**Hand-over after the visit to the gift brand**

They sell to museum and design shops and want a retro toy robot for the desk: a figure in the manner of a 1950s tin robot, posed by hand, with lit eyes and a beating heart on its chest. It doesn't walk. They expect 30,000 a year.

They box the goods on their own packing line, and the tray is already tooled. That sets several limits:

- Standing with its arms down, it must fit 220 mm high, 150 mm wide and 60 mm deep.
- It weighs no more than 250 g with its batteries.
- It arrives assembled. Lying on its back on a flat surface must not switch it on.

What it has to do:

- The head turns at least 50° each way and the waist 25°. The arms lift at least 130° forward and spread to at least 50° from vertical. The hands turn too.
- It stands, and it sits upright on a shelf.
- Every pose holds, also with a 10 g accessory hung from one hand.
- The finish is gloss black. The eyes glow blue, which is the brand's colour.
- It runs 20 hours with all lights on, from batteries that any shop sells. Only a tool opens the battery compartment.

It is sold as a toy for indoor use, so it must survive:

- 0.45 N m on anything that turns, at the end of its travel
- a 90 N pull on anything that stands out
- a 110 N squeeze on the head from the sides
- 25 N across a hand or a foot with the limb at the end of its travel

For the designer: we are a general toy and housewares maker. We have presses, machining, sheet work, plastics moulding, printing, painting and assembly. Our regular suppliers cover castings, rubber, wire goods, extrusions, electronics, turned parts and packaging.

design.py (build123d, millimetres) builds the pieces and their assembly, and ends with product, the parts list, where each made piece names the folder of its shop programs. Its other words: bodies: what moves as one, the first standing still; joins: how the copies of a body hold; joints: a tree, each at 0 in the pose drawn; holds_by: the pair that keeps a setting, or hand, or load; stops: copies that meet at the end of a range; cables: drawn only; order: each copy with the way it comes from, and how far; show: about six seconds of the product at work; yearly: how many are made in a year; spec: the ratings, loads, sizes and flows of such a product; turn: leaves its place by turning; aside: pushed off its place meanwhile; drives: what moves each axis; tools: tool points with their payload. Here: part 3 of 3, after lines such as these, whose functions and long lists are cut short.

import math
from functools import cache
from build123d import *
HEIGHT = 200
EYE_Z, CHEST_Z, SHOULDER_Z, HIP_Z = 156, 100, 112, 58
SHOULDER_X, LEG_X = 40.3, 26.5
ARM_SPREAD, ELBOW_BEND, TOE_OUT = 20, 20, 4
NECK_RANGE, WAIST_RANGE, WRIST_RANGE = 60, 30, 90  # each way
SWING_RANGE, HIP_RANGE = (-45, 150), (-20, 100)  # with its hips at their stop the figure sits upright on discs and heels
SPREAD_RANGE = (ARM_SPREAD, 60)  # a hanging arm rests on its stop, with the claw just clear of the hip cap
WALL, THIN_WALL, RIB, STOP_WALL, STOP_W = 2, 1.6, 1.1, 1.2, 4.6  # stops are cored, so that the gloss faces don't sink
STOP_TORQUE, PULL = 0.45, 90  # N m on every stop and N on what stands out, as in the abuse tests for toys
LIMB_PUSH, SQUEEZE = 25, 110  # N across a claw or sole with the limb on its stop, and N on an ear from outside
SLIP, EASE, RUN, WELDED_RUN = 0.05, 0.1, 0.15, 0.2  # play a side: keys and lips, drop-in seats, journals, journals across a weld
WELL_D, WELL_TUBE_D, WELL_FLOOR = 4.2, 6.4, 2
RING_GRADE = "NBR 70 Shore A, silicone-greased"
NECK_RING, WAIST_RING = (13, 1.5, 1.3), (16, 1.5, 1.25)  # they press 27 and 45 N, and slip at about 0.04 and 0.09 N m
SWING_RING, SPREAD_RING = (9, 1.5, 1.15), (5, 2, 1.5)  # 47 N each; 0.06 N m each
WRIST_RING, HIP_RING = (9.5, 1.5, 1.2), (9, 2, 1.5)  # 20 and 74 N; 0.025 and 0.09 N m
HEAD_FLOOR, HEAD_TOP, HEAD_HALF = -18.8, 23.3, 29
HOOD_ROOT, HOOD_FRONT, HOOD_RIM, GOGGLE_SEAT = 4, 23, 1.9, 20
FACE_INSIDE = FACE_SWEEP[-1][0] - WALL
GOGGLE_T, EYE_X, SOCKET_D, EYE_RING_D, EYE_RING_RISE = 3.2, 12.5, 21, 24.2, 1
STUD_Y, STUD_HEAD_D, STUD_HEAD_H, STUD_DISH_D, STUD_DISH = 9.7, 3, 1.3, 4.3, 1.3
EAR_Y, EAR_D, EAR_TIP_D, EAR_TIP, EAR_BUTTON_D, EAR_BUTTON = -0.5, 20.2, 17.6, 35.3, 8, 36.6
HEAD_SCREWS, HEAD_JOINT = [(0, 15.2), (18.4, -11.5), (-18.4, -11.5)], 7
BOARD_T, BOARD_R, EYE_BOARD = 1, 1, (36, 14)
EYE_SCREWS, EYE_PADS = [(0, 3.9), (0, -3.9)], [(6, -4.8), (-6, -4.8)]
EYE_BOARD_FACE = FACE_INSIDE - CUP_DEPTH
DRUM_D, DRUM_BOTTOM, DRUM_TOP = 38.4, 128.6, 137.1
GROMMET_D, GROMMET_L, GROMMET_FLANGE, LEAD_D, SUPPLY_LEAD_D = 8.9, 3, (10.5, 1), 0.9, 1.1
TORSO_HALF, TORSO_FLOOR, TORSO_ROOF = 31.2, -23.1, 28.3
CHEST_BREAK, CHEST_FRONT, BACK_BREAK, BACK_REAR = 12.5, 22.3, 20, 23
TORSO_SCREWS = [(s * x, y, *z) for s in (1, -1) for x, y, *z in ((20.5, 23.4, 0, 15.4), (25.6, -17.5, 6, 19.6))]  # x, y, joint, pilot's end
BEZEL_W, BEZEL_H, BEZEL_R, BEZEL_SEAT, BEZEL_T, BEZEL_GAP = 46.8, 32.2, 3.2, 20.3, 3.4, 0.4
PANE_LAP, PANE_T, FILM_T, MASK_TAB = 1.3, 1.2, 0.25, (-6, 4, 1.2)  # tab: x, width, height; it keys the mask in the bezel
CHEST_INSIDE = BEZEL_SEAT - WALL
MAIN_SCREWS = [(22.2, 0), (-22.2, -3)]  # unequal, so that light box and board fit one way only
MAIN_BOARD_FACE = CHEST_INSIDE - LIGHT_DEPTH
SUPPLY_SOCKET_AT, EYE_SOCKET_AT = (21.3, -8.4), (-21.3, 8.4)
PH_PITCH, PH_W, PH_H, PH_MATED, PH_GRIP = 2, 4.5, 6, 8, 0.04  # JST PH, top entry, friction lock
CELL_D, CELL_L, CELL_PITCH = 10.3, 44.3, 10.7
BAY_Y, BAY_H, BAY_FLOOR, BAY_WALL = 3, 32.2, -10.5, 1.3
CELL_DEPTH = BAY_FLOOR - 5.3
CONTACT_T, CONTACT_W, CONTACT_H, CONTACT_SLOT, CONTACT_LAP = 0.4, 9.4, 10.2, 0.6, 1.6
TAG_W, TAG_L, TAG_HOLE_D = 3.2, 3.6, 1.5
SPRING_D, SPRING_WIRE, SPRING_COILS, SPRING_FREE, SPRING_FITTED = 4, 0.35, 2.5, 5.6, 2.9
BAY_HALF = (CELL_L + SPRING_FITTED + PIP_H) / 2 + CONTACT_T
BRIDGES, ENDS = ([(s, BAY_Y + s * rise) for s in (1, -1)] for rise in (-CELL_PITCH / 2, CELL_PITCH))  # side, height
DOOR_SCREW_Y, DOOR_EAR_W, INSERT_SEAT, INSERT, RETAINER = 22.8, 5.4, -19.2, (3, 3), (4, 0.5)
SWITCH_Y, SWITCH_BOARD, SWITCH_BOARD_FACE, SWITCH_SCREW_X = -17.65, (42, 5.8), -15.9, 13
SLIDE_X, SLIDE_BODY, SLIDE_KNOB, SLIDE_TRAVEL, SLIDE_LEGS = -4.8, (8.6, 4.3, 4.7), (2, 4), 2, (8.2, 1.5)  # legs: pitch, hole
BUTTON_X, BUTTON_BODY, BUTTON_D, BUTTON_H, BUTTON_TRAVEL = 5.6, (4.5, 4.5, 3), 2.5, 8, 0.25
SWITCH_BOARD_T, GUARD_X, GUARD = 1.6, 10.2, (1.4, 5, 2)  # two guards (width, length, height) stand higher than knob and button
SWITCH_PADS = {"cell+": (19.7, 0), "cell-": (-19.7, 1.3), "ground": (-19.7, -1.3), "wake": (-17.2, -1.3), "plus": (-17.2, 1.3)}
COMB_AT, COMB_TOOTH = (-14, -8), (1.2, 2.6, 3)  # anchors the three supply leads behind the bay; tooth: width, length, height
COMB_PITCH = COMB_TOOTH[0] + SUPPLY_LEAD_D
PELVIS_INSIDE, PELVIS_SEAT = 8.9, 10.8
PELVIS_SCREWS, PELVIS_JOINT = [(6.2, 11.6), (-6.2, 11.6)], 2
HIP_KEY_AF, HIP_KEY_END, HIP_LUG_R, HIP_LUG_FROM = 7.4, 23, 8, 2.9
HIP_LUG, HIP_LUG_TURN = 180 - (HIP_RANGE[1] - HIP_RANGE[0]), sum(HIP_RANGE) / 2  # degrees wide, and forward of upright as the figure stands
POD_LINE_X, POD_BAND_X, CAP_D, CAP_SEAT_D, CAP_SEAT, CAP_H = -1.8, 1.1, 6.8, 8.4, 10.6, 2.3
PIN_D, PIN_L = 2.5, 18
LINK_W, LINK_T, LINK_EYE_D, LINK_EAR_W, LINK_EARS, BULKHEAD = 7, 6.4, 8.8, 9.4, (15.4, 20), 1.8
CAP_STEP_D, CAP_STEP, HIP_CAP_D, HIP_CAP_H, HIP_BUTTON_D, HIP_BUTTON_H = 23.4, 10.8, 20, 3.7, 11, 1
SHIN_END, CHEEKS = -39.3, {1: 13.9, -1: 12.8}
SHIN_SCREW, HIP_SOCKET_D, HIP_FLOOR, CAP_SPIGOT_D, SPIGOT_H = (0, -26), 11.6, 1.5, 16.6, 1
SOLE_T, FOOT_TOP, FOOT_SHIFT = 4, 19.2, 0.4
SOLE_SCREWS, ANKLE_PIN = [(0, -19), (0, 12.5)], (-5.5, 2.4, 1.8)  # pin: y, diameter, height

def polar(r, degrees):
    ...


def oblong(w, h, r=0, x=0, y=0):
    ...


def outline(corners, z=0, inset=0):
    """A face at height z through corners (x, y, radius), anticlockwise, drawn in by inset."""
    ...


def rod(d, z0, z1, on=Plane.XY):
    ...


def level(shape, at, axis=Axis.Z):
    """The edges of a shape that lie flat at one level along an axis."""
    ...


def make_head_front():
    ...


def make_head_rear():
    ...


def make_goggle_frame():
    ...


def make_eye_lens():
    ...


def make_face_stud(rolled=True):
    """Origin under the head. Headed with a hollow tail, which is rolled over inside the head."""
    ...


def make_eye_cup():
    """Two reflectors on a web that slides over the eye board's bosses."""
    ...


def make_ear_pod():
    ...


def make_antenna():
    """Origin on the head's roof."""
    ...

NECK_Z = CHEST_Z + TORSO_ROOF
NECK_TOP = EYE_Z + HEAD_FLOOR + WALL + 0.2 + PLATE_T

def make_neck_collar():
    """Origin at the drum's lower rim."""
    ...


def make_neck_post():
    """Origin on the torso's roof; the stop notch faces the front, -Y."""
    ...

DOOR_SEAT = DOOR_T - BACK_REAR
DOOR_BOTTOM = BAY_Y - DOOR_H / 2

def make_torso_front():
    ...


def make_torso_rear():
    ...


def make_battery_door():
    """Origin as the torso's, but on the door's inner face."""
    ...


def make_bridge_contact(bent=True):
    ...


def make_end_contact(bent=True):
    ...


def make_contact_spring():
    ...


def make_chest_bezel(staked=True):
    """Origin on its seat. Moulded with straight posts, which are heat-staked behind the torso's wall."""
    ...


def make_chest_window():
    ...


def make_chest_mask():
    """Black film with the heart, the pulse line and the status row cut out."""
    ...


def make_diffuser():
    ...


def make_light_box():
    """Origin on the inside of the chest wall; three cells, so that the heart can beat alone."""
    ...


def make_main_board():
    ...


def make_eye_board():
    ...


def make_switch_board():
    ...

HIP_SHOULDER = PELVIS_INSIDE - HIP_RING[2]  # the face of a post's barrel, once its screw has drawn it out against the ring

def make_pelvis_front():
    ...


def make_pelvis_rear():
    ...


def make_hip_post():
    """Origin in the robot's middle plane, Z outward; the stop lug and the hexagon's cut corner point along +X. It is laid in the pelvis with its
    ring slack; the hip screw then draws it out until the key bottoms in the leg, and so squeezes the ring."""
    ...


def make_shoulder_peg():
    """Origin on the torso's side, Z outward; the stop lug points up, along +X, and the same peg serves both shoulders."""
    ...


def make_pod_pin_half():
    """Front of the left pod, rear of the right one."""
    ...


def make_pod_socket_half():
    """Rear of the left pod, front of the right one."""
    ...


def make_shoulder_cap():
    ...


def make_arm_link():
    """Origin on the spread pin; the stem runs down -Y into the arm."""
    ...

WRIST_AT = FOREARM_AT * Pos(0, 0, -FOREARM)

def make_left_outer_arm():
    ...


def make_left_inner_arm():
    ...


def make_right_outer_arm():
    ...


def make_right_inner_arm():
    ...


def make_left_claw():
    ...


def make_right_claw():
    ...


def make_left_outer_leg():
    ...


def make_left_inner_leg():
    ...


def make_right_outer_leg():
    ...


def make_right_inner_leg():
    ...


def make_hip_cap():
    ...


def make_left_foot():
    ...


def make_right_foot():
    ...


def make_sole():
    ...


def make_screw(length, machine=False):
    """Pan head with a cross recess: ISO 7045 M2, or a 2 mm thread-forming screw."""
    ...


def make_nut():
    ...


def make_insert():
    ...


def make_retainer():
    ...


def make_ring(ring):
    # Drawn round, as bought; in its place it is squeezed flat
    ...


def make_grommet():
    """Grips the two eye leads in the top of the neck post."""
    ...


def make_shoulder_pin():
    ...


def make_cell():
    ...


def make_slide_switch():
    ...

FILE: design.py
def make_slide_knob():
    side, tall = SLIDE_KNOB
    with BuildPart() as knob:
        extrude(outline(oblong(side, side), SLIDE_BODY[2] - 2), tall + 2)
    return knob.part


def make_button_switch():
    long, wide, high = BUTTON_BODY
    with BuildPart() as case:
        extrude(outline(oblong(long, wide)), high)
        add([rod(BUTTON_D + EASE, 1, high), rod(BUTTON_D + 0.9, 1, 1.8 + BUTTON_TRAVEL)], mode=Mode.SUBTRACT)
    return case.part


def make_button_plunger():
    with BuildPart() as plunger:
        add([rod(BUTTON_D, 1 + BUTTON_TRAVEL, BUTTON_H), rod(BUTTON_D + 0.8, 1 + BUTTON_TRAVEL, 1.8 + BUTTON_TRAVEL)])
        fillet(level(plunger, BUTTON_H), 0.4)
    return plunger.part


def make_socket(poles):
    long = (poles + 1) * PH_PITCH - 0.1
    with BuildPart() as socket:
        extrude(outline(oblong(PH_W, long)), PH_H)
        extrude(outline(oblong(PH_W - 1, long - 1), 1.2), PH_H, mode=Mode.SUBTRACT)
        extrude(outline(oblong(1, 1.2, 0, PH_W / 2 - 0.4), 1.2), PH_H, mode=Mode.SUBTRACT)
    return socket.part


def make_plug(poles):
    long = (poles + 1) * PH_PITCH - 0.1
    with BuildPart() as plug:
        extrude(outline(oblong(PH_W - 1 + PH_GRIP, long - 1), 1.2), PH_H - 1.2)
        extrude(outline(oblong(1, 1, 0, PH_W / 2 - 0.5), 1.4), PH_H - 1.4)
        extrude(outline(oblong(PH_W, long - 0.1), PH_H), PH_MATED - PH_H)
    return plug.part


# ======== Places in the product

SIDES = {"Left": 1, "Right": -1}
FRONTAL, REVERSED = Rot(90, 0, 0), Rot(180, 0, 0)
HEAD_AT, TORSO_AT, PELVIS_AT = (Pos(0, 0, z) * FRONTAL for z in (EYE_Z, CHEST_Z, HIP_Z))
MAIN_BOARD_AT = TORSO_AT * Pos(0, 0, MAIN_BOARD_FACE - BOARD_T)
EYE_BOARD_AT = HEAD_AT * Pos(0, 0, EYE_BOARD_FACE - BOARD_T)
SWITCH_BOARD_AT = TORSO_AT * Pos(0, SWITCH_Y, SWITCH_BOARD_FACE + SWITCH_BOARD_T) * REVERSED
SUPPLY_AT, EYES_AT = (MAIN_BOARD_AT * Pos(*xy) * Rot(0, 180, 0) for xy in (SUPPLY_SOCKET_AT, EYE_SOCKET_AT))
CELL_ROWS = [(BAY_Y + CELL_PITCH, 1), (BAY_Y, -1), (BAY_Y - CELL_PITCH, 1)]  # height, the way its plus pole points
WAIST_Z = CHEST_Z + TORSO_FLOOR


def sideways(side, x, z, turn=0):
    """Z points out to that side; X points down, turned forward by turn."""
    down, forward = polar(1, turn)
    return Plane((side * x, 0, z), x_dir=(0, -forward, -down), z_dir=(side, 0, 0)).location


def pod_at(side):
    return Pos(side * SHOULDER_X, 0, SHOULDER_Z) * Rot(0, 0, 90 - 90 * side) * FRONTAL


def arm_at(side):
    return Pos(side * SHOULDER_X, 0, SHOULDER_Z) * Rot(0, -side * ARM_SPREAD, 0)


def wrist_at(side):
    return arm_at(side) * WRIST_AT


def leg_at(side):
    return Pos(side * LEG_X, 0, HIP_Z)


def foot_at(side):
    return Pos(side * (LEG_X + FOOT_SHIFT), 0, 0) * Rot(0, 0, side * TOE_OUT)


def contact_at(side, y):
    return TORSO_AT * Plane((side * BAY_HALF, y, BAY_FLOOR), x_dir=(0, side, 0), z_dir=(-side, 0, 0)).location


def cell_at(y, way, along):
    return TORSO_AT * Plane((way * (along + CONTACT_T - BAY_HALF), y, CELL_DEPTH), z_dir=(way, 0, 0)).location


def spot(place, x=0, y=0, z=0):
    return [round(v, 3) for v in (place * Pos(x, y, z)).position]


def way(place, x, y, z):
    return [round(v, 4) for v in ((place * Pos(x, y, z)).position - place.position).normalized()]


if __name__ == "__main__":
    screw_6, screw_8, screw_10 = (make_screw(length) for length in (6, 8, 10))
    lens, stud, ear, cell, spring, nut = make_eye_lens(), make_face_stud(), make_ear_pod(), make_cell(), make_contact_spring(), make_nut()
    bridge, end_contact = make_bridge_contact(), make_end_contact()
    peg, pod_pins, pod_sockets = make_shoulder_peg(), make_pod_pin_half(), make_pod_socket_half()
    link, pin, cap = make_arm_link(), make_shoulder_pin(), make_shoulder_cap()
    swing_ring, spread_ring, wrist_ring, hip_ring = (make_ring(ring) for ring in (SWING_RING, SPREAD_RING, WRIST_RING, HIP_RING))
    hip_post, hip_cap, sole, ankle_screw = make_hip_post(), make_hip_cap(), make_sole(), make_screw(6, True)
    sides = SIDES.values()
    assembly = Compound(children=[
        PELVIS_AT * make_pelvis_front(),  # Pelvis front-1
        PELVIS_AT * Rot(0, 180, 0) * make_pelvis_rear(),  # Pelvis rear-1
        *[PELVIS_AT * Pos(x, y, PELVIS_JOINT - WELL_FLOOR) * REVERSED * screw_8 for x, y in PELVIS_SCREWS],  # Shell screw
        Pos(0, 0, WAIST_Z + WALL + WAIST_RING[2] / 2) * make_ring(WAIST_RING),  # Waist ring-1

        TORSO_AT * make_torso_front(),  # Torso front-1
        TORSO_AT * make_torso_rear(),  # Torso rear-1
        *[TORSO_AT * Pos(x, y, joint - WELL_FLOOR) * REVERSED * screw_8 for x, y, joint, _ in TORSO_SCREWS],  # Shell screw
        TORSO_AT * Pos(0, 0, BEZEL_SEAT) * make_chest_bezel(),  # Chest bezel-1
        TORSO_AT * Pos(0, 0, BEZEL_SEAT + 2 * FILM_T) * make_chest_window(),  # Chest window-1
        TORSO_AT * Pos(0, 0, BEZEL_SEAT + FILM_T) * make_chest_mask(),  # Chest mask-1
        TORSO_AT * Pos(0, 0, BEZEL_SEAT) * make_diffuser(),  # Diffuser-1
        TORSO_AT * Pos(0, 0, CHEST_INSIDE) * make_light_box(),  # Light box-1
        MAIN_BOARD_AT * make_main_board(),  # Main board-1
        *[MAIN_BOARD_AT * Pos(x, y) * REVERSED * screw_6 for x, y in MAIN_SCREWS],  # Board screw
        SUPPLY_AT * make_socket(3),  # Supply socket-1
        SUPPLY_AT * make_plug(3),  # Supply plug-1
        EYES_AT * make_socket(2),  # Eye socket-1
        EYES_AT * make_plug(2),  # Eye plug-1
        SWITCH_BOARD_AT * make_switch_board(),  # Switch board-1
        *[SWITCH_BOARD_AT * Pos(s * SWITCH_SCREW_X, 0) * REVERSED * screw_6 for s in sides],  # Board screw
        SWITCH_BOARD_AT * Pos(SLIDE_X, 0, SWITCH_BOARD_T) * make_slide_switch(),  # Slide switch-1
        SWITCH_BOARD_AT * Pos(SLIDE_X - SLIDE_TRAVEL / 2, 0, SWITCH_BOARD_T) * make_slide_knob(),  # Slide knob-1
        SWITCH_BOARD_AT * Pos(BUTTON_X, 0, SWITCH_BOARD_T) * make_button_switch(),  # Button switch-1
        SWITCH_BOARD_AT * Pos(BUTTON_X, 0, SWITCH_BOARD_T) * make_button_plunger(),  # Button plunger-1
        *[contact_at(s, y) * bridge for s, y in BRIDGES],  # Bridge contact
        *[contact_at(s, y) * end_contact for s, y in ENDS],  # End contact
        *[cell_at(y, s, 0) * spring for y, s in CELL_ROWS],  # Contact spring
        *[cell_at(y, s, SPRING_FITTED) * cell for y, s in CELL_ROWS],  # Cell
        TORSO_AT * Pos(0, 0, DOOR_SEAT) * make_battery_door(),  # Battery door-1
        TORSO_AT * Pos(0, DOOR_SCREW_Y, -BACK_REAR) * REVERSED * make_screw(6, True),  # Door screw-1
        TORSO_AT * Pos(0, DOOR_SCREW_Y, DOOR_SEAT) * make_retainer(),  # Screw retainer-1
        TORSO_AT * Pos(0, DOOR_SCREW_Y, INSERT_SEAT + INSERT[1]) * make_insert(),  # Door insert-1

        Pos(0, 0, NECK_Z) * make_neck_post(),  # Neck post-1
        Pos(0, 0, NECK_Z - WALL - NECK_RING[2] / 2) * make_ring(NECK_RING),  # Neck ring-1
        Pos(0, 0, NECK_TOP) * make_grommet(),  # Lead grommet-1
        Pos(0, 0, DRUM_BOTTOM) * make_neck_collar(),  # Neck collar-1

        HEAD_AT * make_head_front(),  # Head front-1
        HEAD_AT * make_head_rear(),  # Head rear-1
        *[HEAD_AT * Pos(x, y, HEAD_JOINT - WELL_FLOOR) * REVERSED * screw_8 for x, y in HEAD_SCREWS],  # Shell screw
        HEAD_AT * Pos(0, 0, GOGGLE_SEAT) * make_goggle_frame(),  # Goggle frame-1
        *[HEAD_AT * Pos(s * EYE_X, 0, GOGGLE_SEAT) * lens for s in sides],  # Eye lens
        *[HEAD_AT * Pos(0, s * STUD_Y, GOGGLE_SEAT + GOGGLE_T - STUD_DISH) * stud for s in sides],  # Face stud
        HEAD_AT * Pos(0, 0, FACE_INSIDE) * make_eye_cup(),  # Eye cup-1
        EYE_BOARD_AT * make_eye_board(),  # Eye board-1
        *[EYE_BOARD_AT * Pos(x, y) * REVERSED * screw_6 for x, y in EYE_SCREWS],  # Board screw
        *[sideways(s, 0, EYE_Z + EAR_Y, 90) * ear for s in sides],  # Ear pod
        Pos(0, 0, EYE_Z + HEAD_TOP) * make_antenna(),  # Antenna-1

        *[sideways(s, TORSO_HALF, SHOULDER_Z, 180) * peg for s in sides],  # Shoulder peg
        *[sideways(s, TORSO_HALF - WALL - SWING_RING[2] / 2, SHOULDER_Z) * swing_ring for s in sides],  # Swing ring
        *[pod_at(s) * pod_pins for s in sides],  # Pod pin half
        *[pod_at(s) * pod_sockets for s in sides],  # Pod socket half
        *[pod_at(s) * pin for s in sides],  # Shoulder pin
        *[pod_at(s) * Rot(0, turn, 0) * Pos(0, 0, CAP_SEAT) * cap for s in sides for turn in (0, 180)],  # Shoulder cap
        *[arm_at(s) * FRONTAL * link for s in sides],  # Arm link
        *[pod_at(s) * Pos(0, 0, t * (LINK_T + SPREAD_RING[2]) / 2) * spread_ring for s in sides for t in (1, -1)],  # Spread ring
        arm_at(1) * make_left_outer_arm(),  # Left outer arm-1
        arm_at(1) * make_left_inner_arm(),  # Left inner arm-1
        arm_at(-1) * make_right_outer_arm(),  # Right outer arm-1
        arm_at(-1) * make_right_inner_arm(),  # Right inner arm-1
        wrist_at(1) * FRONTAL * make_left_claw(),  # Left claw-1
        wrist_at(-1) * FRONTAL * make_right_claw(),  # Right claw-1
        *[wrist_at(s) * Pos(0, 0, WALL + WRIST_RING[2] / 2) * wrist_ring for s in sides],  # Wrist ring

        *[sideways(s, 0, HIP_Z, 180 - HIP_LUG_TURN) * hip_post for s in sides],  # Hip post
        *[sideways(s, HIP_SHOULDER + HIP_RING[2] / 2, HIP_Z) * hip_ring for s in sides],  # Hip ring
        leg_at(1) * make_left_outer_leg(),  # Left outer leg-1
        leg_at(1) * make_left_inner_leg(),  # Left inner leg-1
        leg_at(-1) * make_right_outer_leg(),  # Right outer leg-1
        leg_at(-1) * make_right_inner_leg(),  # Right inner leg-1
        *[sideways(s, HIP_KEY_END + 2 * HIP_FLOOR, HIP_Z) * screw_10 for s in sides],  # Hip screw
        *[sideways(-s, SPIGOT_H + WELL_FLOOR - LEG_X, HIP_Z + SHIN_SCREW[1]) * screw_8 for s in sides],  # Shell screw
        *[sideways(s, LEG_X + CAP_STEP, HIP_Z) * hip_cap for s in sides],  # Hip cap
        *[leg_at(s) * Pos(0, 0, SHIN_END + WALL) * nut for s in sides],  # Nut
        *[leg_at(s) * Pos(0, 0, SHIN_END - WALL) * REVERSED * ankle_screw for s in sides],  # Ankle screw
        foot_at(1) * make_left_foot(),  # Left foot-1
        foot_at(-1) * make_right_foot(),  # Right foot-1
        *[foot_at(s) * sole for s in sides],  # Sole
        *[foot_at(s) * Pos(x, y, SOLE_T - WELL_FLOOR) * REVERSED * screw_8 for s in sides for x, y in SOLE_SCREWS],  # Shell screw
    ])


# ======== The product

BLACK, WHITE = "gloss black plastic", "white plastic"
AHEAD, BEHIND, ABOVE, BELOW = [0, -1, 0], [0, 1, 0], [0, 0, 1], [0, 0, -1]


def made(name, material="ABS", finish=BLACK, **more):
    return {name: {"folder": name.lower().replace(" ", "_"), "material": material, "finish": finish, **more}}


def o_ring(ring):
    return {"bought": f"ORING {ring[0]}x{ring[1]} {RING_GRADE}", "material": "rubber NBR"}


def copies(name, *numbers):
    return [f"{name}-{n}" for n in numbers]


def put(names, source=None, travel=30):
    names = [names] if isinstance(names, str) else names
    return {"put": names, "from": source, "travel": travel} if source else {"put": names}


def back(direction):
    return [-v for v in direction]


def wire(colour, d, *points):
    """Points are (body, place, position, heading)."""
    return {"d": d, "finish": f"{colour} plastic", "through": [[body, spot(place, *at), way(place, *heading)] for body, place, at, heading in points]}


def switch_pad(name, heading):
    return "torso", SWITCH_BOARD_AT, (*SWITCH_PADS[name], 0), (0, 0, heading)


def in_torso(at, heading):
    return "torso", TORSO_AT, at, heading


def plug_pole(place, offset):
    return "torso", place, (0, offset, PH_MATED), (0, 0, -1)


def tag(side):
    x = BAY_HALF - CONTACT_T - TAG_L + TAG_W / 2
    return in_torso((side * x, BAY_Y + side * CELL_PITCH - TAG_W / 2, BAY_FLOOR + BAY_WALL + CONTACT_T), (0, -1, 0.15))


def supply_lead(colour, pad, lane):
    """From the switch board through the comb, in a loop up and over the back of the bay, and down to the plug. The 80 mm beyond the comb let the
    two shells lie open side by side while it is plugged in."""
    (x, y), z, shift = COMB_AT, BAY_FLOOR + BAY_WALL + SUPPLY_LEAD_D, lane * COMB_PITCH
    top, down = BAY_Y + BAY_H / 2 - 1 + shift, SUPPLY_SOCKET_AT[0] - 2 * COMB_PITCH + shift
    return wire(colour, SUPPLY_LEAD_D, switch_pad(pad, -1), in_torso((x - shift - 1, SWITCH_Y + 2, z), (0.3, 1, 0.4)),
                *(in_torso((x - shift, at, z), (0, 1, 0)) for at in (y - 2, 7)),
                *(in_torso((at, top, z), (1, 0, 0)) for at in (-5, 8)), in_torso((down, 7, z), (0, -1, 0)),
                in_torso((down, lane * PH_PITCH - 1, z + 0.5), (0, -1, 0.2)), plug_pole(SUPPLY_AT, lane * PH_PITCH))


def eye_lead(colour, s):
    x, y = EYE_PADS[s < 0]
    return wire(colour, LEAD_D, ("head", EYE_BOARD_AT, (x, y, 0), (0, 0, -1)),
                *(("head", Pos(0, 0, NECK_TOP), (s * LEAD_D / 2, 0, z), BELOW) for z in (3, -GROMMET_L - 1)),
                in_torso((s * 1.2, 21, 0), (0, -1, 0)), in_torso((-4, 4 - s * 1.5, -3), (-1, -0.4, 0)),
                in_torso((-16, 6 - s * 1.5, -5.5), (-1, 0.4, 0)), plug_pole(EYES_AT, -s * PH_PITCH / 2))


def limbs(hand, s, n):
    """Bodies, joins, joints, stops and steps of one arm and one leg; n numbers this side's copies."""
    low, pair = hand.lower(), (2 * n - 1, 2 * n)
    pins, sockets, peg, link, claw = f"Pod pin half-{n}", f"Pod socket half-{n}", f"Shoulder peg-{n}", f"Arm link-{n}", f"{hand} claw-1"
    outer_arm, inner_arm, outer_leg, inner_leg = (f"{hand} {half} {limb}-1" for limb in ("arm", "leg") for half in ("outer", "inner"))
    caps, rings, sole_screws = copies("Shoulder cap", *pair), copies("Spread ring", *pair), copies("Shell screw", *(11 + k for k in pair))
    swing, spread, wrist, hip = (f"{low} {axis}" for axis in ("shoulder swing", "shoulder spread", "wrist", "hip"))
    out, arm_out, socket_side = [s, 0, 0], way(arm_at(s), s, 0, 0), way(pod_at(s), 0, 0, -1)
    hip_post, slack = f"Hip post-{n}", [s * (HIP_RING[2] - HIP_RING[1] - EASE), 0, 0]
    spread_range = [angle - ARM_SPREAD for angle in SPREAD_RANGE]
    return {
        "bodies": {f"{low} shoulder": [peg, f"Swing ring-{n}", pins, sockets, f"Shoulder pin-{n}", *caps],
                   f"{low} arm": [link, *rings, outer_arm, inner_arm],
                   f"{low} claw": [claw, f"Wrist ring-{n}"],
                   f"{low} leg": [hip_post, f"Hip ring-{n}", outer_leg, inner_leg, f"Hip screw-{n}", f"Shell screw-{9 + n}", f"Hip cap-{n}",
                                  f"Nut-{n}", f"Ankle screw-{n}",
                                  f"{hand} foot-1", f"Sole-{n}", *sole_screws]},
        "joins": [[pins, sockets, "weld"], [f"Shoulder pin-{n}", pins, "press"], [f"Shoulder pin-{n}", sockets, "press"], [caps[0], pins, "glue"],
                  [caps[1], sockets, "glue"],
                  [outer_arm, inner_arm, "weld"], [f"Hip cap-{n}", outer_leg, "glue"]],
        "joints": [
            {"name": swing, "type": "hinge", "on": "torso", "moves": f"{low} shoulder", "at": [s * TORSO_HALF, 0, SHOULDER_Z], "axis": [-1, 0, 0],
             "range": list(SWING_RANGE),
             "holds_by": [f"Swing ring-{n}", "Torso front-1"]},
            {"name": spread, "type": "hinge", "on": f"{low} shoulder", "moves": f"{low} arm", "at": spot(pod_at(s)), "axis": [0, -s, 0],
             "range": spread_range,
             "holds_by": [rings[0], pins]},
            {"name": wrist, "type": "hinge", "on": f"{low} arm", "moves": f"{low} claw", "at": spot(wrist_at(s)), "axis": way(wrist_at(s), 0, 0, s),
             "range": [-WRIST_RANGE, WRIST_RANGE],
             "holds_by": [f"Wrist ring-{n}", outer_arm]},
            {"name": hip, "type": "hinge", "on": "pelvis", "moves": f"{low} leg", "at": [s * PELVIS_SEAT, 0, HIP_Z], "axis": [-1, 0, 0],
             "range": list(HIP_RANGE),
             "lifted": True, "holds_by": [f"Hip ring-{n}", "Pelvis rear-1"]}],
        "stops": [{"joint": joint, "at": end, "between": meeting} for joint, ends, meeting in (
            (swing, SWING_RANGE, [peg, "Torso front-1"]), (spread, spread_range, [link, pins]),
            (wrist, (-WRIST_RANGE, WRIST_RANGE), [claw, outer_arm]),
            (hip, HIP_RANGE[:1], [hip_post, "Pelvis front-1"]), (hip, HIP_RANGE[1:], [hip_post, "Pelvis rear-1"])) for end in ends],
        "arm": {"group": f"{low} arm", "steps": [
            put(pins), put(f"Shoulder pin-{n}", socket_side),
            {"group": f"{low} link", "steps": [put(link), put(rings[0], back(socket_side), 10), put(rings[1], socket_side, 10)]},
            put(f"@{low} link", socket_side),
            {"group": f"{low} peg", "steps": [put(peg), put(f"Swing ring-{n}", back(out), 10)]}, put(f"@{low} peg", socket_side),
            put(sockets, socket_side), put(caps[0], back(socket_side), 10), put(caps[1], socket_side, 10), put(outer_arm, arm_out),
            {"group": f"{low} claw", "steps": [put(claw), put(f"Wrist ring-{n}", way(wrist_at(s), 0, 0, 1), 10)]}, put(f"@{low} claw", back(arm_out)),
            put(inner_arm, back(arm_out))]},
        "post": [{"group": f"{low} post", "steps": [put(hip_post), put(f"Hip ring-{n}", out, 20)]},
                 {"put": [f"@{low} post"], "path": [slack, [0, 30, 0]]}],
        "slack": {hip_post: slack, f"Hip ring-{n}": slack},
        "leg": [{"group": f"{low} leg", "steps": [
            put(inner_leg), put(f"Nut-{n}", out, 10), put(outer_leg, out), put(f"Shell screw-{9 + n}", back(out)), put(f"{hand} foot-1", BELOW, 10),
            put(f"Ankle screw-{n}", BELOW), put(f"Sole-{n}", BELOW, 10), put(sole_screws, BELOW, 15)]},
            put(f"@{low} leg", out), put(f"Hip screw-{n}", out), put(f"Hip cap-{n}", out, 10)]}


LEFT, RIGHT = (limbs(hand, s, n) for n, (hand, s) in enumerate(SIDES.items(), 1))
SLIDE_SWITCH = {"bought": "slide switch SPDT 12 V 0.1 A, C&K OS102011MS2Q"}
BUTTON = {"bought": "tact switch 4.5 x 4.5 x 8, 12 V 50 mA, with return spring", "material": "PA6", "finish": "black plastic"}

product = {
    "name": "Retro companion toy robot",
    "yearly": 30000,
    "pieces": {
        **{name: piece for shell in ("Head front", "Head rear", "Goggle frame", "Ear pod", "Neck collar", "Torso front", "Torso rear", "Battery door",
                                     "Pelvis front", "Pelvis rear",
                                     "Pod pin half", "Pod socket half", "Shoulder cap", "Hip cap", "Sole",
                                     *(f"{hand} {part}" for hand in SIDES
                                       for part in ("outer arm", "inner arm", "claw", "outer leg", "inner leg", "foot")))
           for name, piece in made(shell).items()},
        **made("Chest bezel", set=True), **made("Antenna", "TPU"), **made("Eye cup", finish=WHITE), **made("Light box", finish=WHITE),
        **made("Eye lens", "PC", "#0a5cb8 translucent plastic"), **made("Chest window", "PC", "clear"),
        **made("Chest mask", "PET", "black plastic"), **made("Diffuser", "PET", "#ff6a3c translucent plastic"),
        **{name: piece for pivot in ("Neck post", "Shoulder peg", "Arm link", "Hip post")
           for name, piece in made(pivot, "acetal (POM)", "black plastic").items()},
        **made("Face stud", "cold-heading steel C10C", "nickel", set=True),
        **made("Bridge contact", "brass C260", "nickel", set=True), **made("End contact", "brass C260", "nickel", set=True),
        **made("Contact spring", "spring steel", "nickel"),
        **{name: piece for board in ("Main board", "Eye board", "Switch board") for name, piece in made(board, "FR4", "green").items()},
        "Shell screw": {"bought": "TAPPING 2x8"}, "Board screw": {"bought": "TAPPING 2x6"}, "Hip screw": {"bought": "TAPPING 2x10"},
        "Door screw": {"bought": "ISO7045 M2x6"}, "Ankle screw": {"bought": "ISO7045 M2x6"}, "Nut": {"bought": "ISO4032 M2"},
        "Door insert": {"bought": "INSERT M2x3"},
        "Screw retainer": {"bought": "nylon retaining washer for M2, 4 x 0.5", "material": "PA6", "finish": WHITE},
        "Shoulder pin": {"bought": f"pin {PIN_D} x {PIN_L}, knurled at both ends", "material": "steel", "finish": "zinc steel"},
        "Neck ring": o_ring(NECK_RING), "Waist ring": o_ring(WAIST_RING), "Swing ring": o_ring(SWING_RING),
        "Spread ring": o_ring(SPREAD_RING), "Wrist ring": o_ring(WRIST_RING), "Hip ring": o_ring(HIP_RING),
        "Lead grommet": {"bought": "silicone cable grommet for an 8.5 hole, 1.8 bore", "material": "silicone", "finish": "black rubber"},
        "Cell": {"bought": "CELL AAA", "grams": 11.5},
        "Slide switch": {**SLIDE_SWITCH, "material": "steel", "finish": "nickel", "grams": 0.4},
        "Slide knob": {**SLIDE_SWITCH, "material": "PA6", "finish": "black plastic"},
        "Button switch": BUTTON, "Button plunger": BUTTON,
        **{f"{use} {half}": {"bought": f"JST PH {half} {number}, {poles} poles, 2 A", "material": "PA6", "finish": WHITE}
           for use, poles in (("Supply", 3), ("Eye", 2)) for half, number in (("socket", f"B{poles}B-PH-K-S"), ("plug", f"PHR-{poles}"))}},
    "bodies": {
        "pelvis": ["Pelvis front-1", "Pelvis rear-1", "Waist ring-1", *copies("Shell screw", 1, 2)],
        "torso": [*(f"{name}-1" for name in ("Torso front", "Torso rear", "Chest bezel", "Chest window", "Chest mask", "Diffuser", "Light box",
                                             "Main board", "Supply socket", "Supply plug",
                                             "Eye socket", "Eye plug", "Switch board", "Slide switch", "Button switch", "Battery door", "Door screw",
                                             "Screw retainer", "Door insert")),
                  *copies("Shell screw", 3, 4, 5, 6), *copies("Board screw", 1, 2, 3, 4), *copies("Bridge contact", 1, 2),
                  *copies("End contact", 1, 2),
                  *copies("Contact spring", 1, 2, 3), *copies("Cell", 1, 2, 3)],
        "head": [*(f"{name}-1" for name in ("Neck post", "Neck ring", "Lead grommet", "Neck collar", "Head front", "Head rear", "Goggle frame",
                                            "Eye cup", "Eye board", "Antenna")),
                 *copies("Shell screw", 7, 8, 9), *copies("Board screw", 5, 6), *copies("Eye lens", 1, 2), *copies("Face stud", 1, 2),
                 *copies("Ear pod", 1, 2)],
        **LEFT["bodies"], **RIGHT["bodies"], "slide knob": ["Slide knob-1"], "button": ["Button plunger-1"]},
    "joins": [
        ["Chest bezel-1", "Torso front-1", "stake"], ["Lead grommet-1", "Neck post-1", "press"],
        ["Door insert-1", "Torso rear-1", "press"],  # knurled, and melted in with a hot tip
        *([stud, "Head front-1", "stake"] for stud in copies("Face stud", 1, 2)),
        *([name, "Torso rear-1", "stake"] for name in copies("Bridge contact", 1, 2) + copies("End contact", 1, 2)),  # their tags are bent over
        ["Contact spring-1", "Bridge contact-2", "solder"], ["Contact spring-2", "Bridge contact-1", "solder"],
        ["Contact spring-3", "End contact-2", "solder"],
        ["Supply socket-1", "Main board-1", "solder"], ["Eye socket-1", "Main board-1", "solder"],
        ["Supply plug-1", "Supply socket-1", "press"], ["Eye plug-1", "Eye socket-1", "press"],  # friction locks that part by hand
        ["Slide switch-1", "Switch board-1", "solder"], ["Button switch-1", "Switch board-1", "solder"],
        *LEFT["joins"], *RIGHT["joins"]],
    "joints": [
        {"name": "waist", "type": "hinge", "on": "pelvis", "moves": "torso", "at": [0, 0, WAIST_Z], "axis": ABOVE,
         "range": [-WAIST_RANGE, WAIST_RANGE], "holds_by": ["Waist ring-1", "Torso front-1"]},
        {"name": "neck", "type": "hinge", "on": "torso", "moves": "head", "at": [0, 0, NECK_Z], "axis": ABOVE, "range": [-NECK_RANGE, NECK_RANGE],
         "holds_by": ["Neck ring-1", "Torso front-1"]},
        *LEFT["joints"], *RIGHT["joints"],
        {"name": "power", "type": "slide", "on": "torso", "moves": "slide knob", "at": spot(SWITCH_BOARD_AT, SLIDE_X), "axis": [1, 0, 0],
         "range": [0, SLIDE_TRAVEL]},
        {"name": "wake", "type": "slide", "on": "torso", "moves": "button", "at": spot(SWITCH_BOARD_AT, BUTTON_X), "axis": AHEAD,
         "range": [0, BUTTON_TRAVEL]}],
    "stops": [
        *({"joint": "waist", "at": s * WAIST_RANGE, "between": ["Pelvis front-1", "Torso front-1"]} for s in (1, -1)),
        *({"joint": "neck", "at": s * NECK_RANGE, "between": ["Neck post-1", "Torso front-1"]} for s in (1, -1)),
        *LEFT["stops"], *RIGHT["stops"],
        *({"joint": "power", "at": end, "between": ["Slide knob-1", "Slide switch-1"]} for end in (0, SLIDE_TRAVEL)),
        *({"joint": "wake", "at": end, "between": ["Button plunger-1", "Button switch-1"]} for end in (0, BUTTON_TRAVEL))],
    "drives": [],  # every axis is posed by hand and held by its friction ring
    "tools": [{"on": f"{hand} claw-1", "at": spot(wrist_at(s), -s * 4, 0, -12), "payload_kg": 0.01} for hand, s in SIDES.items()],
    "cables": [
        wire("red", SUPPLY_LEAD_D, tag(1), in_torso((22.6, -3, -7.2), (0, -1, 0)), in_torso((21.8, -14, -7), (-0.8, -0.9, -0.6)),
             switch_pad("cell+", 1)),
        wire("black", SUPPLY_LEAD_D, tag(-1), in_torso((-21.4, -15, -8.5), (0.4, -0.8, -0.6)), switch_pad("cell-", 1)),
        supply_lead("black", "ground", 1), supply_lead("yellow", "wake", 0), supply_lead("red", "plus", -1),
        eye_lead("blue", 1), eye_lead("black", -1)],
    "order": [
        put("Torso front-1"),
        *(put(f"{pane}-1", AHEAD, 10) for pane in ("Diffuser", "Chest mask", "Chest window")), put("Chest bezel-1", AHEAD, 15),
        put("Light box-1", BEHIND),
        {"group": "main board", "steps": [put("Main board-1"), put(["Supply socket-1", "Eye socket-1"], BEHIND, 10)]}, put("@main board", BEHIND),
        put(copies("Board screw", 1, 2), BEHIND),
        {"group": "head", "steps": [
            put("Head front-1"), put(copies("Eye lens", 1, 2), AHEAD, 10), put("Goggle frame-1", AHEAD, 10),
            put(copies("Face stud", 1, 2), AHEAD, 15),
            put("Eye cup-1", BEHIND), put("Eye board-1", BEHIND), put(copies("Board screw", 5, 6), BEHIND),
            {"group": "neck", "steps": [put("Neck post-1"), put("Neck ring-1", BELOW, 10), put("Neck collar-1", ABOVE, 20),
                                        put("Lead grommet-1", ABOVE, 10)]}, put("@neck", BEHIND, 50),
            put([*copies("Ear pod", 1, 2), "Antenna-1"], BEHIND), put("Head rear-1", BEHIND, 50), put(copies("Shell screw", 7, 8, 9), BEHIND, 40)]},
        put("@head", BEHIND, 55), LEFT["arm"], put("@left arm", BEHIND, 40), RIGHT["arm"], put("@right arm", BEHIND, 40),
        {"group": "hips", "steps": [
            put("Pelvis front-1"), *LEFT["post"], *RIGHT["post"], {**put("Pelvis rear-1", BEHIND, 40), "aside": LEFT["slack"] | RIGHT["slack"]},
            put(copies("Shell screw", 1, 2), BEHIND), *LEFT["leg"], *RIGHT["leg"], put("Waist ring-1", ABOVE, 10)]},
        put("@hips", BEHIND, 55), put("Eye plug-1", BEHIND, 15),
        {"group": "back", "steps": [
            put("Torso rear-1"), put("Door insert-1", AHEAD),
            *(step for n, (name, s) in enumerate((("Bridge contact-2", 1), ("Bridge contact-1", -1), ("End contact-2", 1)), 1) for step in (
                {"group": f"contact {n}", "steps": [put(name), put(f"Contact spring-{n}", [s, 0, 0], 10)]}, put(f"@contact {n}", BEHIND, 20))),
            put("End contact-1", BEHIND, 20),
            {"group": "switches", "steps": [put("Switch board-1"), put(["Slide switch-1", "Slide knob-1"], BEHIND, 10),
                                            put(["Button switch-1", "Button plunger-1"], BEHIND, 10)]},
            put("@switches", AHEAD), put(copies("Board screw", 3, 4), AHEAD)]},
        put("Supply plug-1", BEHIND, 15), put("@back", BEHIND, 40), put(copies("Shell screw", 3, 4, 5, 6), BEHIND, 35),
        put(copies("Cell", 1, 2, 3), BEHIND, 20),
        {"group": "door", "steps": [put("Battery door-1"), put("Screw retainer-1", AHEAD, 10)]},
        {**put("@door", [0, 0.6, 0.8], 20), "turn": {"at": spot(TORSO_AT, 0, DOOR_BOTTOM, -BACK_REAR), "axis": [-1, 0, 0], "angle": 25}},
        put("Door screw-1", BEHIND, 15)],
    "show": [
        {"move": {"power": SLIDE_TRAVEL, "wake": BUTTON_TRAVEL}, "seconds": 0.3}, {"move": {"wake": 0}, "light": True, "seconds": 0.4},
        {"move": {"neck": -40, "waist": -20, "right shoulder swing": 140, "right shoulder spread": 10, "left shoulder swing": 30}, "seconds": 1.2},
        {"move": {"right shoulder spread": 38, "right wrist": 70}, "seconds": 0.6},
        {"move": {"right shoulder spread": 5, "right wrist": -60}, "seconds": 0.6},
        {"move": {"neck": 40, "waist": 20, "right shoulder swing": 70, "right wrist": 0, "left shoulder swing": 80, "left shoulder spread": 30,
                  "left wrist": 80}, "seconds": 1.1},
        {"move": {"neck": 0, "waist": 0, "left hip": 45, "right hip": -15, "left shoulder swing": -25, "left shoulder spread": 10, "left wrist": 0},
         "seconds": 0.9},
        {"move": {"left hip": -15, "right hip": 45, "left shoulder swing": 50, "right shoulder swing": -25}, "seconds": 0.9},
        {"move": {joint["name"]: 0 for joint in LEFT["joints"] + RIGHT["joints"]}, "seconds": 0.8}],
    "spec": {"size": [134, None, HEIGHT], "grams": 210, "volts": 4.5, "watts": 0.19, "run_hours": 20,
             "loads": [{"on": "Left claw-1", "newtons": LIMB_PUSH, "way": BEHIND}, {"on": "Left foot-1", "newtons": LIMB_PUSH, "way": [-1, 0, 0]},
                       {"on": "Left claw-1", "newtons": PULL, "way": way(wrist_at(1), 0, 0, -1)}, {"on": "Antenna-1", "newtons": PULL, "way": ABOVE},
                       {"on": "Ear pod-1", "newtons": PULL, "way": [1, 0, 0]}, {"on": "Ear pod-1", "newtons": SQUEEZE, "way": [-1, 0, 0]},
                       *({"joint": name, "newton_metres": STOP_TORQUE} for name in ("waist", "neck", *(joint["name"] for joint in LEFT["joints"])))]},
}
